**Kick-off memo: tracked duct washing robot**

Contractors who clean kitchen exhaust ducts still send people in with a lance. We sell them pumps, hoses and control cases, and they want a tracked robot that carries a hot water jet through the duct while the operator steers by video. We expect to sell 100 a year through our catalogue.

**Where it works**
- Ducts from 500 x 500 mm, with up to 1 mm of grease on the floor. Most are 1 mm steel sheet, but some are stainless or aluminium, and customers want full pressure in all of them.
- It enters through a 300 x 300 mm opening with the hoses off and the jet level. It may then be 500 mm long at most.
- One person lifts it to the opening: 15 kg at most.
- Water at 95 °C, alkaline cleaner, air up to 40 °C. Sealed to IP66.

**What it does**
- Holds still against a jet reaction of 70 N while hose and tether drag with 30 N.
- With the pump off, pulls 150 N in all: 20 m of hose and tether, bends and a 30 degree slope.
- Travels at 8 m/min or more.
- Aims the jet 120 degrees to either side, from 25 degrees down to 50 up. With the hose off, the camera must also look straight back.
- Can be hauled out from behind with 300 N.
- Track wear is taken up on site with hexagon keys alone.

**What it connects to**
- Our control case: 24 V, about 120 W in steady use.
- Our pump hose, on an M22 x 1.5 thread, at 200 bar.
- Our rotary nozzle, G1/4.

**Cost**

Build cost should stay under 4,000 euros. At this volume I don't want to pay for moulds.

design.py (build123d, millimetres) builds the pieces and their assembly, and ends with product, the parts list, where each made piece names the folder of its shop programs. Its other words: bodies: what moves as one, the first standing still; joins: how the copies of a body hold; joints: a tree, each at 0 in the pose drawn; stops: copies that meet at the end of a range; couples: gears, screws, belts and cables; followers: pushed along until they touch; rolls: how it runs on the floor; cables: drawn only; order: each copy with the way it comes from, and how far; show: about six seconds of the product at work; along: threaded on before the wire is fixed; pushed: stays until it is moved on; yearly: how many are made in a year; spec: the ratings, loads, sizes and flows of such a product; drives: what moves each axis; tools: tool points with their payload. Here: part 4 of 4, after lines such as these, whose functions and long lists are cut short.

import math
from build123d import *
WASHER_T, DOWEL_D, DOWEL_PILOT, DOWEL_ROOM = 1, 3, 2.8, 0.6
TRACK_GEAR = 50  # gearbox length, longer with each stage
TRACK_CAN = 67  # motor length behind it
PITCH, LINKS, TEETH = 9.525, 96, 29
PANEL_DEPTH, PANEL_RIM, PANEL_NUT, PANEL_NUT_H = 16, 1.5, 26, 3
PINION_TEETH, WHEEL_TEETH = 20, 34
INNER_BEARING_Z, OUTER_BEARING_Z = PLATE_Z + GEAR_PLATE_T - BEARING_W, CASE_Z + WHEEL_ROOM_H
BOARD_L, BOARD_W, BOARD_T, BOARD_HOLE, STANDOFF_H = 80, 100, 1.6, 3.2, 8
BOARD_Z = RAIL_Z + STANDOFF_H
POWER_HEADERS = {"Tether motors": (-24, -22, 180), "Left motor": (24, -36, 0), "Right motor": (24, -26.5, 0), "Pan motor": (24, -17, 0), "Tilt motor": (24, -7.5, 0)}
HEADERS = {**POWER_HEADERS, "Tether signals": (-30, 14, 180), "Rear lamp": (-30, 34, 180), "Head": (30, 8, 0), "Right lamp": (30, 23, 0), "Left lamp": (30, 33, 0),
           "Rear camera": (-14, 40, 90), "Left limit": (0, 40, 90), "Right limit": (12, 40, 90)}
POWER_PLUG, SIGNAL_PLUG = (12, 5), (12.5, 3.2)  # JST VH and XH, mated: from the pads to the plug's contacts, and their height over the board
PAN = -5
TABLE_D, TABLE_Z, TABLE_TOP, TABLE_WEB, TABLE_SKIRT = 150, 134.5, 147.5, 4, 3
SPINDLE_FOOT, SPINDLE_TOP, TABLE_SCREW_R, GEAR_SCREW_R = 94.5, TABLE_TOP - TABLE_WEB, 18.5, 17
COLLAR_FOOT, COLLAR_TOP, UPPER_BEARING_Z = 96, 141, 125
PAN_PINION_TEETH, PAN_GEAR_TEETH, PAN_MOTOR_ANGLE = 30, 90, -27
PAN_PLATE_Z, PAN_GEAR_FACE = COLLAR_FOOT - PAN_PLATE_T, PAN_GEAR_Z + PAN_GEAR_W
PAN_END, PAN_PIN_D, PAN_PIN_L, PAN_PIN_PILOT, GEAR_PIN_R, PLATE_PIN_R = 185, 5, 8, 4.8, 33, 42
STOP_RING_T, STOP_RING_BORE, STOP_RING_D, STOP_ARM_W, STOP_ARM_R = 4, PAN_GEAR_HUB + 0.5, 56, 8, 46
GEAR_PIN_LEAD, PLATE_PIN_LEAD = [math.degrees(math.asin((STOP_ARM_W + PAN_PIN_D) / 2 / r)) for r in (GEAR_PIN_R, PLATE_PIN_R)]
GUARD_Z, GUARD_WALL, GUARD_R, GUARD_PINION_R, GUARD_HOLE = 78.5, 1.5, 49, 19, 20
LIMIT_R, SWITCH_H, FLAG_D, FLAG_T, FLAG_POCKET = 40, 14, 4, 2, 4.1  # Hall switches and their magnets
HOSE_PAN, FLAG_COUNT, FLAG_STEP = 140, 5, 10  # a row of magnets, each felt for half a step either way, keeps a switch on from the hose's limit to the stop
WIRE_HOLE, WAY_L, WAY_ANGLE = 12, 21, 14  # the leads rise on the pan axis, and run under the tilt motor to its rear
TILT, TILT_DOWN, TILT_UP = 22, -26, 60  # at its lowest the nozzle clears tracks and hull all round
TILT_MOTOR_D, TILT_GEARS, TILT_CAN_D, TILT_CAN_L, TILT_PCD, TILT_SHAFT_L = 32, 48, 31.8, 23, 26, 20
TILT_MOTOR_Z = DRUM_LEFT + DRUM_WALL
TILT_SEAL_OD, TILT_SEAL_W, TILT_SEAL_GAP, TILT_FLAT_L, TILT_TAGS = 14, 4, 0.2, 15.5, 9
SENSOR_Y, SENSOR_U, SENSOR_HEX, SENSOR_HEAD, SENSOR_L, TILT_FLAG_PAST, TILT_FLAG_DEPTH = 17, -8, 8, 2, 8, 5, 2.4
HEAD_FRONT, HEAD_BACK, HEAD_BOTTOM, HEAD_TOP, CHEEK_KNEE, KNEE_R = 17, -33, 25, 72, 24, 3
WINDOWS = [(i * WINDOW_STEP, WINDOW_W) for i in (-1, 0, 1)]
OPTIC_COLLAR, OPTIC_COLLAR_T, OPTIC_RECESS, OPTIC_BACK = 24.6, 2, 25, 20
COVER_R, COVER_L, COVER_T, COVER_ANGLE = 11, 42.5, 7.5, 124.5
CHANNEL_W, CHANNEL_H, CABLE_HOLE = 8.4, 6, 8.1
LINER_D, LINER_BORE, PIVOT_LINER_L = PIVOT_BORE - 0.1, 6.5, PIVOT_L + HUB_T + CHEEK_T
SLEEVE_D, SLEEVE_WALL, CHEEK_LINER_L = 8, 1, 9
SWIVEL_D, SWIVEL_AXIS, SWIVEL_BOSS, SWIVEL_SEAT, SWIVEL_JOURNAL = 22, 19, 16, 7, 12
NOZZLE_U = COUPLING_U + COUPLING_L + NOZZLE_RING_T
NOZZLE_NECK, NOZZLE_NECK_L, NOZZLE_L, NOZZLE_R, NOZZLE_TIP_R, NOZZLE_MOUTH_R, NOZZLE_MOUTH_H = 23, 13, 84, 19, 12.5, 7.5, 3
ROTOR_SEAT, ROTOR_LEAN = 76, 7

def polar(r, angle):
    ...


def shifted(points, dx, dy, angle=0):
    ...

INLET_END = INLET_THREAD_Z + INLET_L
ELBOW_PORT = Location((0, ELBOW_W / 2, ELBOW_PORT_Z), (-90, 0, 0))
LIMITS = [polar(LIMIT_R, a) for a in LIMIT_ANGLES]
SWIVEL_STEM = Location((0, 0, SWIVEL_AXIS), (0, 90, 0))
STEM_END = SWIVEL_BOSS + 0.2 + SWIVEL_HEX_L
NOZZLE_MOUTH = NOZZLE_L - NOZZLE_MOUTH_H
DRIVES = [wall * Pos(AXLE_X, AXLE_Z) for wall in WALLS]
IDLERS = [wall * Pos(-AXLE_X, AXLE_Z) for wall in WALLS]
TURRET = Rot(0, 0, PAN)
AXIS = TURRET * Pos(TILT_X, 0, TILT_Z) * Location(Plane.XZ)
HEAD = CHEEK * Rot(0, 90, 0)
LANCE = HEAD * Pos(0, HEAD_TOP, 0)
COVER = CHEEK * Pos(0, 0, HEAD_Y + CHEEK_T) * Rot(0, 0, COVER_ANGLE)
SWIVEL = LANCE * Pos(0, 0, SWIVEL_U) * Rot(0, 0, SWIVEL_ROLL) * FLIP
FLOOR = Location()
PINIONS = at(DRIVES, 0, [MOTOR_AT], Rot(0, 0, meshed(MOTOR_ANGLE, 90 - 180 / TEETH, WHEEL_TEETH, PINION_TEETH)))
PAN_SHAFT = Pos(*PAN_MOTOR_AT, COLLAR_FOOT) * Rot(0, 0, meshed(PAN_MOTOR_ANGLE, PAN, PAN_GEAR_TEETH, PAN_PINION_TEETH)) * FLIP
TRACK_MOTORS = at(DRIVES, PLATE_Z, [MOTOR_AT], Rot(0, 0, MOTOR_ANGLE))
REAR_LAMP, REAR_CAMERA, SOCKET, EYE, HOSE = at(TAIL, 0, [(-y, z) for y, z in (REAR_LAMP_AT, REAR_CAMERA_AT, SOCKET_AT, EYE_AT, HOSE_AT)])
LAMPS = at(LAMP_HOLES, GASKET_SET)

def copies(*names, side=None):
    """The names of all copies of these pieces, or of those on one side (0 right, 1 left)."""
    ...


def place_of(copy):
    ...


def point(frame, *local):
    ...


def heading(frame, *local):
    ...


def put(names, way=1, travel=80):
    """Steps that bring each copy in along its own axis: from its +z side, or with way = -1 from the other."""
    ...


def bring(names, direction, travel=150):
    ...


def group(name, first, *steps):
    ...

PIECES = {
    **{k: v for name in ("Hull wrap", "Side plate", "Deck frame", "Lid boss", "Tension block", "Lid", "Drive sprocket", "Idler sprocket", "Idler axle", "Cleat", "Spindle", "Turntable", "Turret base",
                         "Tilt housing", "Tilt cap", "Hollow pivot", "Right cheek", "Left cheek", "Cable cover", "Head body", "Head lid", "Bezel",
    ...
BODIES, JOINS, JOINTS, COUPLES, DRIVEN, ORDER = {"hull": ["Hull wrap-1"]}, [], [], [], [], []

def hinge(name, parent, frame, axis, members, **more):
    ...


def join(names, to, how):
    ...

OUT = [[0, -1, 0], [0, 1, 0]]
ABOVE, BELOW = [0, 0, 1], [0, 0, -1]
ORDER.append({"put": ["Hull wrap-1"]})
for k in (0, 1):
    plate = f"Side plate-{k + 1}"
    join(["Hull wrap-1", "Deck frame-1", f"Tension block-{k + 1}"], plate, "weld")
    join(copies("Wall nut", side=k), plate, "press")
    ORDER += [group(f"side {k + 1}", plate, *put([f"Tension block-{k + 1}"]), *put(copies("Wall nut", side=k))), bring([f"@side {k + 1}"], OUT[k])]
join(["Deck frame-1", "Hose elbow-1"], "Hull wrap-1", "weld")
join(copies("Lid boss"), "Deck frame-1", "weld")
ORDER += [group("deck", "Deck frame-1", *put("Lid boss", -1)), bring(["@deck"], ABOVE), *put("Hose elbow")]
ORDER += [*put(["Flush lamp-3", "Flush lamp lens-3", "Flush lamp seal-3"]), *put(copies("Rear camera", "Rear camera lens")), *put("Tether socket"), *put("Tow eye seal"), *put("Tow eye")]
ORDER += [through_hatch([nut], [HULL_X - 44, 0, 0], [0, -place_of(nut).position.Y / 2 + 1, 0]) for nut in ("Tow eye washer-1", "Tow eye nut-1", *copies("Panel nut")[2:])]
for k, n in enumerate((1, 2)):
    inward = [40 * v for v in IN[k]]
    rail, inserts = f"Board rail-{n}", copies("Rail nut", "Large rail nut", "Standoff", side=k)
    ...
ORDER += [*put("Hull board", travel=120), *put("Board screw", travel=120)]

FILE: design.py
# Drives, idlers and tracks; each gear case is packed with grease, and each chain is closed by a joining link
for k, hand in enumerate(("right", "left")):
    n = k + 1
    inner, outer = copies("Axle bearing inner", side=k), copies("Axle bearing outer", side=k)
    washers, screws = copies("Axle washer", side=k), copies("Axle screw", side=k)
    bearings = [put(pair, way) for pair, way in zip(zip(inner, outer), (-1, 1, -1, 1))]
    hinge(f"{hand} track", "hull", DRIVES[k] * Pos(0, 0, OUTER_BEARING_Z), [0, 1, 0], [f"Drive axle-{n}", f"Drive sprocket-{n}", *inner[:2], washers[0], screws[0]])
    hinge(f"{hand} idler", "hull", IDLERS[k] * Pos(0, 0, OUTER_BEARING_Z), [0, 1, 0], [f"Idler axle-{n}", f"Idler sprocket-{n}", *inner[2:], washers[1], screws[1]])
    hinge(f"{hand} motor", "hull", PINIONS[k], [0, 1, 0], [f"Track motor shaft-{n}", f"Drive pinion-{n}", f"Pinion set screw-{n}", f"Pinion bearing inner-{n}"])
    COUPLES += [{"follows": f"{hand} motor", "drive": f"{hand} track", "ratio": -WHEEL_TEETH / PINION_TEETH, "between": [f"Drive pinion-{n}", f"Drive axle-{n}"]},
                {"follows": f"{hand} idler", "drive": f"{hand} track", "between": [f"Idler sprocket-{n}", f"Drive sprocket-{n}"], "belt": f"Chain-{n}"}]
    DRIVEN.append({"joint": f"{hand} track", "by": [f"Track gearbox-{n}", f"Track motor shaft-{n}"], "rated": 8, "peak": 12, "speed": 210})
    join(inner[:2], f"Drive axle-{n}", "press")
    join(inner[2:], f"Idler axle-{n}", "press")
    join(copies("Case dowel", "Wall dowel", side=k), f"Gear plate-{n}", "press")
    join([f"Pinion bearing outer-{n}", f"Drive seal-{n}"], f"Gear case-{n}", "press")
    join([f"Idler seal-{n}"], f"Idler housing-{n}", "press")
    ORDER += [
        group(f"case {n}", f"Gear case-{n}", *put(copies("Pinion bearing inner", "Pinion bearing outer", side=k), -1), *put([f"Drive seal-{n}"])),
        group(f"drive axle {n}", f"Drive axle-{n}", *bearings[0], *bearings[1]), group(f"idler axle {n}", f"Idler axle-{n}", *bearings[2], *bearings[3]),
        group(f"drive {n}", f"Gear plate-{n}", *put(copies("Case dowel", side=k)), *put(copies("Wall dowel", side=k), -1), *put([f"Wall O-ring-{n}"], -1),
              *put(copies("Track gearbox", "Track motor", "Track motor shaft", side=k), -1), *put(copies("Track motor screw", side=k)),
              *put([f"Drive pinion-{n}"]), *put([f"Pinion set screw-{n}"]), bring([f"@drive axle {n}"], OUT[k]), *put([f"Case gasket-{n}"]), bring([f"@case {n}"], OUT[k]),
              *put(copies("Case screw", side=k))),
        bring([f"@drive {n}"], OUT[k], 180), *put(copies("Flange screw", side=k)),
        group(f"idler {n}", f"Idler housing-{n}", bring([f"@idler axle {n}"], OUT[k]), *put([f"Circlip-{n}"]), *put([f"Idler seal-{n}"])),
        bring([f"@idler {n}"], OUT[k]), *put(copies("Idler washer", side=k), travel=40), *put(copies("Idler clamp screw", "Idler lobe screw", side=k), travel=40),
        *put([f"Jack screw-{n}"], travel=40), *put([f"Lock pad-{n}"]), *put([f"Lock screw-{n}"]),
        *put(copies("Drive sprocket", "Idler sprocket", side=k)), *put(washers), *put(screws)]
ORDER += [{"put": [chain], "in_place": "wound"} for chain in copies("Chain")]
for cleat, magnet, cap in zip(copies("Cleat"), copies("Cleat magnet"), copies("Magnet cap")):
    join([cleat, cap], magnet, "glue")
    ORDER += [group(cleat.lower(), cleat, *put([magnet], -1, 10), *put([cap], -1, 10)), bring([f"@{cleat.lower()}"], heading(place_of(cleat)), 30)]
ORDER += put("Cleat screw", travel=30)  # then the jack screws set the slack, and the idlers' clamp and lock screws are tightened through the sprockets

# Pan unit, built on the lid
RING_END = 180 - GEAR_PIN_LEAD
hinge("pan", "hull", Pos(0, 0, UPPER_BEARING_Z), ABOVE, ["Pan stop pin-1", *copies(
    "Spindle", "Pan bearing inner", "Pan gear", "Pan gear screw", "Limit magnet", "Spindle O-ring", "Turntable", "Turntable screw", "Turret base", "Base gasket", "Base screw", "Housing screw", "Tilt housing",
    "Tilt motor", "Tilt motor screw", "Tilt motor seal", "Tilt cap", "Cap O-ring", "Cap screw", "Pivot bearing outer", "Pivot seal")], range=[-PAN_END - PAN, PAN_END - PAN])
hinge("stop ring", "pan", Pos(0, 0, PAN_GEAR_FACE + STOP_RING_T / 2), ABOVE, ["Stop ring-1"], range=[round(-RING_END, 2), round(RING_END, 2)])
hinge("pan motor", "hull", PAN_SHAFT, ABOVE, ["Pan motor shaft-1", "Pan pinion-1", "Pinion set screw-3"])
COUPLES.append({"follows": "pan motor", "drive": "pan", "ratio": -PAN_GEAR_TEETH / PAN_PINION_TEETH, "between": ["Pan pinion-1", "Pan gear-1"]})
DRIVEN.append({"joint": "pan", "by": ["Pan gearbox-1", "Pan motor shaft-1"], "rated": 5, "peak": 9, "speed": 60})
join(copies("Lid nut"), "Lid-1", "press")
join(["Pan bearing outer-1", "Pan seal-1"], "Pan collar-1", "press")
join(["Pan bearing inner-2"], "Spindle-1", "press")
join(["Pan stop pin-1"], "Pan gear-1", "press")
join(copies("Pan stop pin")[1:], "Pan plate-1", "press")
PAN_MAGNETS, TILT_MAGNETS = copies("Limit magnet")[:FLAG_COUNT], copies("Limit magnet")[FLAG_COUNT:]
join(PAN_MAGNETS, "Pan gear-1", "glue")
ORDER += [
    group("pan drive", "Pan plate-1", *put(copies("Pan stop pin")[1:], -1), *put(copies("Pan gearbox", "Pan motor", "Pan motor tags", "Pan motor shaft"), -1), *put("Pan motor screw"),
          *put("Limit switch"), *put("Pan pinion", -1), *put(["Pinion set screw-3"], travel=30)),
    group("pan gear", "Pan gear-1", *put(["Pan stop pin-1"]), *put(PAN_MAGNETS), *put("Stop ring")),
    group("spindle", "Spindle-1", *put(["Pan bearing inner-2", "Pan bearing outer-2"], -1)),
    group("lid", "Lid-1", *put("Lid nut"), *put("Collar gasket"), *put("Collar shim"), *put("Pan collar"), *put("Collar screw"),
          *put(["Pan bearing inner-1", "Pan bearing outer-1"], -1), bring(["@spindle"], ABOVE), *put("Pan seal"),
          bring(["@pan drive"], BELOW), *put("Pan plate screw"), bring(["@pan gear"], BELOW), *put("Pan gear screw"), *put("Gear guard", -1), *put("Guard screw"),
          *put("Spindle O-ring"), *put("Turntable"), *put("Turntable screw")),
    *put("Lid gasket"), bring(["@lid"], ABOVE), *put("Lid screw"), *put("Port seal"), *put("Port screw")]

# Tilt unit, head and lance
RIGHT, LEFT, UPWARD, AHEAD = heading(AXIS), heading(AXIS, 0, 0, -1), heading(HEAD, 0, 1, 0), heading(HEAD)
hinge("tilt", "pan", AXIS, RIGHT, copies(
    "Head body", "Tilt motor shaft", "Pivot bearing inner", "Hollow pivot", "Pivot liner", "Cheek liner", "Right cheek", "Left cheek", "Cheek bush", "Cheek dowel", "Cheek screw", "Tilt hub", "Hub screw", "Hub set screw", "Cover gasket",
    "Cable cover", "Cover screw", "Tilt sensor seal", "Tilt sensor", "Head gasket", "Head lid", "Head lid screw", "Spot lamp", "Spot lamp reflector", "Spot lamp glass", "Camera", "Camera lens", "Window O-ring", "Bezel",
    "Bezel screw", "Clamp bar", "Clamp screw", "Lance tube", "Inlet nipple", "Outlet nipple", "Lance ring", "Swivel body", "Coupling", "Nozzle ring", "Nozzle body", "Nozzle cover"), range=[TILT_DOWN - TILT, TILT_UP - TILT])
hinge("nozzle rotor", "tilt", LANCE * Pos(0, 0, NOZZLE_U + ROTOR_SEAT), AHEAD, ["Nozzle rotor-1"], holds_by="load")
hinge("hose swivel", "tilt", SWIVEL * SWIVEL_STEM * Pos(0, 0, SWIVEL_BOSS), heading(SWIVEL * SWIVEL_STEM), ["Swivel stem-1"], holds_by="load")
DRIVEN.append({"joint": "tilt", "by": ["Tilt motor-1", "Tilt motor shaft-1"], "rated": 8, "peak": 10, "speed": 21})
join(TILT_MAGNETS, "Tilt housing-1", "glue")
join(["Tilt motor seal-1"], "Tilt housing-1", "press")
join(["Cheek bush-1"], "Left cheek-1", "press")
join(copies("Cheek dowel"), "Head body-1", "press")
join(["Pivot bearing outer-1", "Pivot seal-1"], "Tilt cap-1", "press")  # the thin ring has a light J7 seat in the steel, and the seal keeps it there
join(["Pivot liner-1"], "Hollow pivot-1", "glue")
join(["Right cheek-1", "Head body-1"], "Cheek liner-1", "glue")
join(["Head gasket-1"], "Head body-1", "glue")
join(["Nozzle cover-1"], "Nozzle body-1", "press")
join(["Head body-1", "Hollow pivot-1"], "Right cheek-1", "weld")
join(["Inlet nipple-1", "Outlet nipple-1"], "Lance tube-1", "weld")
join(["Clamp bar-1", "Head body-1"], "Lance tube-1", "clamp")
ORDER += [
    group("cap", "Tilt cap-1", *put(copies("Pivot bearing inner", "Pivot bearing outer")), *put("Pivot seal"), *put("Cap O-ring", -1)),
    group("tilt unit", "Tilt housing-1", *put(TILT_MAGNETS), *put(copies("Tilt motor", "Tilt motor shaft"), -1, 120), *put("Tilt motor screw"), *put("Tilt motor seal"),
          bring(["@cap"], RIGHT), *put("Cap screw"), *put("Turret base", -1), *put("Housing screw"), *put("Base gasket", -1)),
    bring(["@tilt unit"], ABOVE), *put("Base screw"),
    group("head", "Head body-1", *put("Cheek dowel"), *put("Right cheek"), *put("Hollow pivot", -1, 120), *put(copies("Pivot liner", "Cheek liner")), *put("Window O-ring"),
          *put(copies("Spot lamp", "Spot lamp reflector", "Spot lamp glass", "Camera", "Camera lens")), *put("Bezel"), *put("Bezel screw"), *put("Tilt sensor seal"), *put("Tilt sensor")),
    group("left cheek", "Left cheek-1", *put("Cheek bush", -1)),
    bring(["@head"], RIGHT), bring(["@left cheek"], LEFT), *put("Cheek screw"), *put("Tilt hub"), *put("Hub screw"), *put("Hub set screw"),
    *put("Cover gasket"), *put("Cable cover"), *put("Cover screw"), *put("Head gasket", -1, 40), *put("Head lid", -1, 40), *put("Head lid screw", travel=40),
    group("lance", "Lance tube-1", *put("Inlet nipple"), *put("Outlet nipple"), *put("Lance ring"), *put("Coupling"), bring(copies("Swivel body", "Swivel stem"), heading(SWIVEL))),
    bring(["@lance"], UPWARD), bring(["Clamp bar-1"], UPWARD), *put("Clamp screw"),
    *put("Nozzle ring"), *put(copies("Nozzle body", "Nozzle cover", "Nozzle rotor"))]


# Supply and signals. The control case (24 V 250 W supply, four current-limited drivers, dimmer, recorder, stop button) is a cabinet of its own; its tether ends at the socket.
#   Motor rail, 24 V, 9.5 A with all four at their limits: the stop button cuts it ahead of the drivers, which then short the windings. Eight tether cores reach header J1 by the motor loom.
#     right and left track motor: a driver each, 2.8 A rated, limit 4 A; headers J3 and J4, 0.75 mm2 pairs
#     pan motor: 0.6 A rated, limit 1 A, which the stop ring bears; header J5, 0.5 mm2 pair through the left cable holder
#     tilt motor: 0.4 A rated, limit 0.5 A; header J6, 0.25 mm2 pair up the spindle
#   Auxiliary rail, 24 V, 0.2 A, steady: stays on after a stop; signal loom to J2, fuse F1, diode D1, converter U1.
#   12 V rail from U1, 0.25 A of 1 A: head camera and tilt sensor (J7), rear camera (J8), Hall limit switches of the pan (J12, J13).
#     Each pan switch has a line of its own, low from 140 degrees on its side. While the pump's lead is plugged into the case, the driver goes no further that way,
#     so the nozzle can't reach the link hose. Without hose, for inspection, it goes on at half speed and current, and the stop ring ends the travel at 185.
#     The tilt sensor's line stands at 5 V, and rises or falls over the last 8 degrees at each end. The driver slows to 3 degrees a second there, and cuts that direction
#     half a degree short of the stop lug; the lug is only a backstop. With the line at 0 V (a broken lead) the tilt only creeps.
#   Lamp rail, 24 V chopped by the dimmer, 0.4 A, with a return core of its own: signal loom to J2, fuse F2, two spot lamps (J7, with the head cable), two side lamps (J9, J10), rear lamp (J11).
#   The socket's 19 pins: 8 motor, 2 auxiliary, 2 lamp, 4 video, 2 pan limit, 1 tilt sensor.
# The head cable has five cores of 0.9 in a jacket of 3.1 (12 V, ground, lamp pair, tilt sensor); the video's mini coax of 1.8 runs beside it, from the same plug.
# The leads to lid and turret are 150 longer than drawn and lie in a tied loop outside the gear guard, so that the lid lifts before they are unplugged
# Camera, spot lamps and tilt sensor meet the head cable in keyed plugs behind the head's lid; plugs are fitted after a lead is drawn through
# Water. Like the tether, the hoses belong to the pump set and are coupled on site. The link hose from elbow to swivel is DN5, 250 bar, 550 long, least bend radius 40.
def run(body, frame, *points):
    return [[body, point(frame, *p)] for p in points]


def header(name):
    """Where a lead's contacts sit on their header."""
    x, y, angle = HEADERS[name]
    reach, height = POWER_PLUG if name in POWER_HEADERS else SIGNAL_PLUG
    return (*shifted([polar(reach, angle)], x, y)[0], BOARD_Z + BOARD_T + height)


def rounded(d, *corners):
    """A way with each corner rounded to three diameters."""
    corners, radius = [Vector(p) for p in corners], 3 * d
    points = corners[:1]
    for before, corner, after in zip(corners, corners[1:], corners[2:]):
        a, b = (before - corner).normalized(), (after - corner).normalized()
        half = math.radians(a.get_angle(b)) / 2
        centre, start, end = corner + (a + b).normalized() * (radius / math.sin(half)), corner + a * (radius / math.tan(half)), corner + b * (radius / math.tan(half))
        steps = math.ceil((180 - a.get_angle(b)) / 20)
        points += [centre + (start + (end - start) * (k / steps) - centre).normalized() * radius for k in range(steps + 1)]
    return [tuple(p) for p in points + corners[-1:]]


def lead(d, finish, name, first, *corners, then=(), aside=0):
    """From a header, straight out of its plug as far as first, and on round the corners."""
    x, y, z = header(name)
    start, out = shifted([(0, aside), (first, aside)], x, y, HEADERS[name][2])
    return cable(d, finish, run("hull", FLOOR, *rounded(d, (*start, z), (*out, z), *corners)), *then)


def into(frame, z, straight, x=0):
    """The last corner and the end of a lead that meets the back of a unit."""
    return point(frame, x, 0, z - straight), point(frame, x, 0, z)


def cable(d, finish, *through):
    return {"d": d, "finish": finish, "through": [p for part in through for p in part]}


WAY = TURRET * Pos(0, 0, TABLE_TOP) * Rot(0, 0, -90 - WAY_ANGLE)  # X along the leads' way under the tilt motor
UNDER_GUARD, COIL_TOP, COIL_SWELL = GUARD_Z - 2.5, 136, 5


def to_the_turret(d, finish, name, first, corners, rise, across, behind, *then, aside=0):
    """Under the gear guard, up the spindle in a loose coil that takes the half turn each way, and under the tilt motor to the corners behind it."""
    r, angle, height = math.hypot(rise, across), math.degrees(math.atan2(across, rise)), COIL_TOP - SPINDLE_FOOT
    coil = [(*polar(r + COIL_SWELL * math.sin(math.pi * k / 16) ** 2, angle + 22.5 * (k - 16)), SPINDLE_FOOT - TABLE_TOP + height * k / 16) for k in range(17)]
    x, y, _ = point(WAY, *coil[0])
    floor = d / 2 + 0.15
    way = rounded(d, point(WAY, *coil[-1]), point(WAY, rise, across, floor), point(WAY, behind[0], across, floor), *[point(AXIS, *p) for p in behind[1:]])
    return lead(d, finish, name, first, *corners, (x, y, UNDER_GUARD), (x, y, SPINDLE_FOOT - 4), aside=aside, then=[run("pan", WAY, *coil[:-1]), run("pan", FLOOR, *way), *then])


def to_the_head(d, inset, across):
    """Out of the hollow pivot, along the cable cover's channel and in through the cheek's sleeve."""
    z, near, far = CHANNEL_H - d / 2 - 0.05, -inset, COVER_L + inset
    way = rounded(d, (near, across, -PIVOT_LINER_L / 2), (near, across, z), (far, across, z), (far, across, -CHEEK_LINER_L - 6))
    return run("tilt", COVER, *way) + run("tilt", HEAD, SPLICE)


MOTOR_BACK = -TRACK_GEAR - TRACK_CAN - 6
BACK_OF_OPTICS, PANEL_BACK, TILT_BACK = HEAD_FRONT - OPTIC_BACK, -PANEL_DEPTH, TILT_MOTOR_Z + TILT_GEARS + TILT_CAN_L
SPLICE = (-18, 37, -24)

CABLES = [
    lead(6, "grey rubber", "Tether motors", 26, (-62, -68, 66), *into(SOCKET, PANEL_BACK, 25, 4)),
    lead(5, "black rubber", "Tether signals", 17, (-60, -14, 77), (-60, -58, 78), *into(SOCKET, PANEL_BACK, 25, -4)),
    lead(4, "red rubber", "Right motor", 27, (66, 0, 57), (66, 60, 57), *into(TRACK_MOTORS[0], MOTOR_BACK + 2, 29)),
    lead(4, "red rubber", "Left motor", 21, (57, -62, 72), (10, -66, 95), (-30, -82.5, 108.5), (-82, -82.5, 108.5), (-139.6, -62, 92), *into(TRACK_MOTORS[1], MOTOR_BACK + 2, 12)),
    lead(3, "red rubber", "Pan motor", 25, (63, 10, 74), (62, 52, 78), (30, 70, 88), (30, 82.5, 108.5), (82.5, 82.5, 108.5), (82.5, 72, 90), (63.8, 72, 90), (63.8, 72, 111)),
    to_the_turret(2.4, "red rubber", "Tilt motor", 15.5, [(51.5, 5.3, UNDER_GUARD), (22, 5.3, UNDER_GUARD)], -1.5, 2.9, [23.5, (TILT_TAGS, -1.2, TILT_BACK + 3.5)]),
    to_the_turret(3.1, "black rubber", "Head", 12.5, [(55, 24.5, UNDER_GUARD), (1, 24.5, UNDER_GUARD)], -3, 0, [26, (-0.2, -0.4, 28.5), (0.6, 0, 39)], to_the_head(3.1, 1, -0.8)),
    to_the_turret(1.8, "black rubber", "Head", 16, [(58.5, 29, UNDER_GUARD), (-3, 29, UNDER_GUARD)], -1.5, -2.6, [24.5, (-3.5, -1, 27.5), (-1.6, -1.3, 38)], to_the_head(1.8, 0, 1.8), aside=-4),
    *[cable(d, "black rubber", run("tilt", HEAD, *rounded(d, SPLICE, *way, (y, w, BACK_OF_OPTICS - reach), (y, w, BACK_OF_OPTICS))))
      for (y, w), d, reach, way in zip(WINDOWS, (2.4, 3, 2.4), (18, 18, 24), ([], [], [(0, 41, -27.5)]))],
    cable(2.4, "grey rubber", run("tilt", HEAD, *rounded(2.4, SPLICE, (0, 36.5, -23), (SENSOR_Y, 40, -23), (SENSOR_Y, 40, SENSOR_U), (SENSOR_Y, HEAD_BOTTOM - WASHER_T + SENSOR_L, SENSOR_U)))),
    lead(3, "black rubber", "Rear camera", 10, (-50, 62.5, 75), (-72, 35, 103), (-152.6, -20, 103), *into(REAR_CAMERA, PANEL_BACK, 14)),
    lead(2.4, "black rubber", "Rear lamp", 14, (-64, 30, 99), (-151.6, 6, 98.5), *into(REAR_LAMP, PANEL_BACK, 14)),
    lead(2.4, "black rubber", "Right lamp", 14, (56.5, 10, 57), (0, -20, 57), (0, -56, 57), *into(LAMPS[0], PANEL_BACK, 8)),
    lead(2.4, "black rubber", "Left lamp", 9, (51.5, 66.5, 70.5), *into(LAMPS[1], PANEL_BACK, 7.5)),
    *[lead(2.4, "grey rubber", name, 8, (HEADERS[name][0] - 8, 63, 100 + 6 * k), (-36 - 10 * k, 44 + 12 * k, 121), (x - 8 * k, y + 16, 121), (x, y, 121), (x, y, COLLAR_FOOT + SWITCH_H))
      for k, (name, (x, y)) in enumerate(zip(("Left limit", "Right limit"), LIMITS))],
]

NOZZLE_TIP = point(LANCE, 0, 0, NOZZLE_U + NOZZLE_L)
RUN = 250
RUN_TURN = RUN * 360 / (TEETH * PITCH)
product = {
    "name": "Tracked duct washing robot",
    "yearly": 100,
    "pieces": PIECES,
    "bodies": BODIES,
    "joins": JOINS,
    "joints": JOINTS,
    "stops": [*[{"joint": "tilt", "at": end - TILT, "between": ["Left cheek-1", "Tilt housing-1"]} for end in (TILT_DOWN, TILT_UP)],
              *[{"joint": "stop ring", "at": round(side * RING_END, 2), "between": ["Stop ring-1", "Pan stop pin-1"]} for side in (-1, 1)]],
    "followers": [{"joint": "stop ring", "between": ["Stop ring-1", "Pan stop pin-2", "Pan stop pin-3"], "pushed": True}],
    "couples": COUPLES,
    "drives": DRIVEN,
    "tools": [{"on": "Nozzle body-1", "at": NOZZLE_TIP, "payload_kg": 1}],  # a heavier nozzle and the hose's loop; the jet's reaction is among the loads
    "rolls": {"along": [1, 0, 0], "wheels": []},  # it runs on its chains: no wheel touches the floor
    "cables": CABLES,
    "order": ORDER,
    "show": [{"move": {"roll": RUN, "right track": RUN_TURN, "left track": RUN_TURN, "tilt": -22}, "seconds": 1.6}, {"light": True, "seconds": 0.2},
             {"move": {"pan": 95, "tilt": 28, "nozzle rotor": 720}, "seconds": 1.6}, {"move": {"pan": -90, "tilt": -35, "nozzle rotor": 1800}, "seconds": 2},
             {"move": {"roll": 0, "right track": 0, "left track": 0, "pan": 0, "tilt": 0, "nozzle rotor": 2520}, "seconds": 1.4}],
    "spec": {
        "grams": 14300,
        "volts": 24, "watts": 120, "ip": 66,
        "mates": [["Hose elbow-1", "M22x1.5"], ["Hose elbow-1", "G1/4"], ["Swivel stem-1", "G1/4"], ["Coupling-1", "G1/4"]],
        "loads": [{"on": "Nozzle body-1", "newtons": 70, "way": heading(HEAD, 0, 0, -1), "at": NOZZLE_TIP}, {"on": "Tow eye-1", "newtons": 300, "way": [-1, 0, 0]},
                  {"on": "Hose elbow-1", "newtons": 150, "way": [-1, 0, 0]}, {"in": "Hose elbow-1", "bar": 200}, {"in": "Lance tube-1", "bar": 200}],
        "flows": [{"of": "water", "bar": 200, "in": point(HOSE, 0, 0, INLET_END - 3), "out": point(HOSE * ELBOW_PORT, 0, 0, -3), "bore": 5},
                  {"of": "water", "bar": 200, "in": point(SWIVEL * SWIVEL_STEM, 0, 0, STEM_END - 3), "out": point(LANCE, 0, 0, NOZZLE_U + NOZZLE_MOUTH - 1), "bore": 1.2}],
    },
}
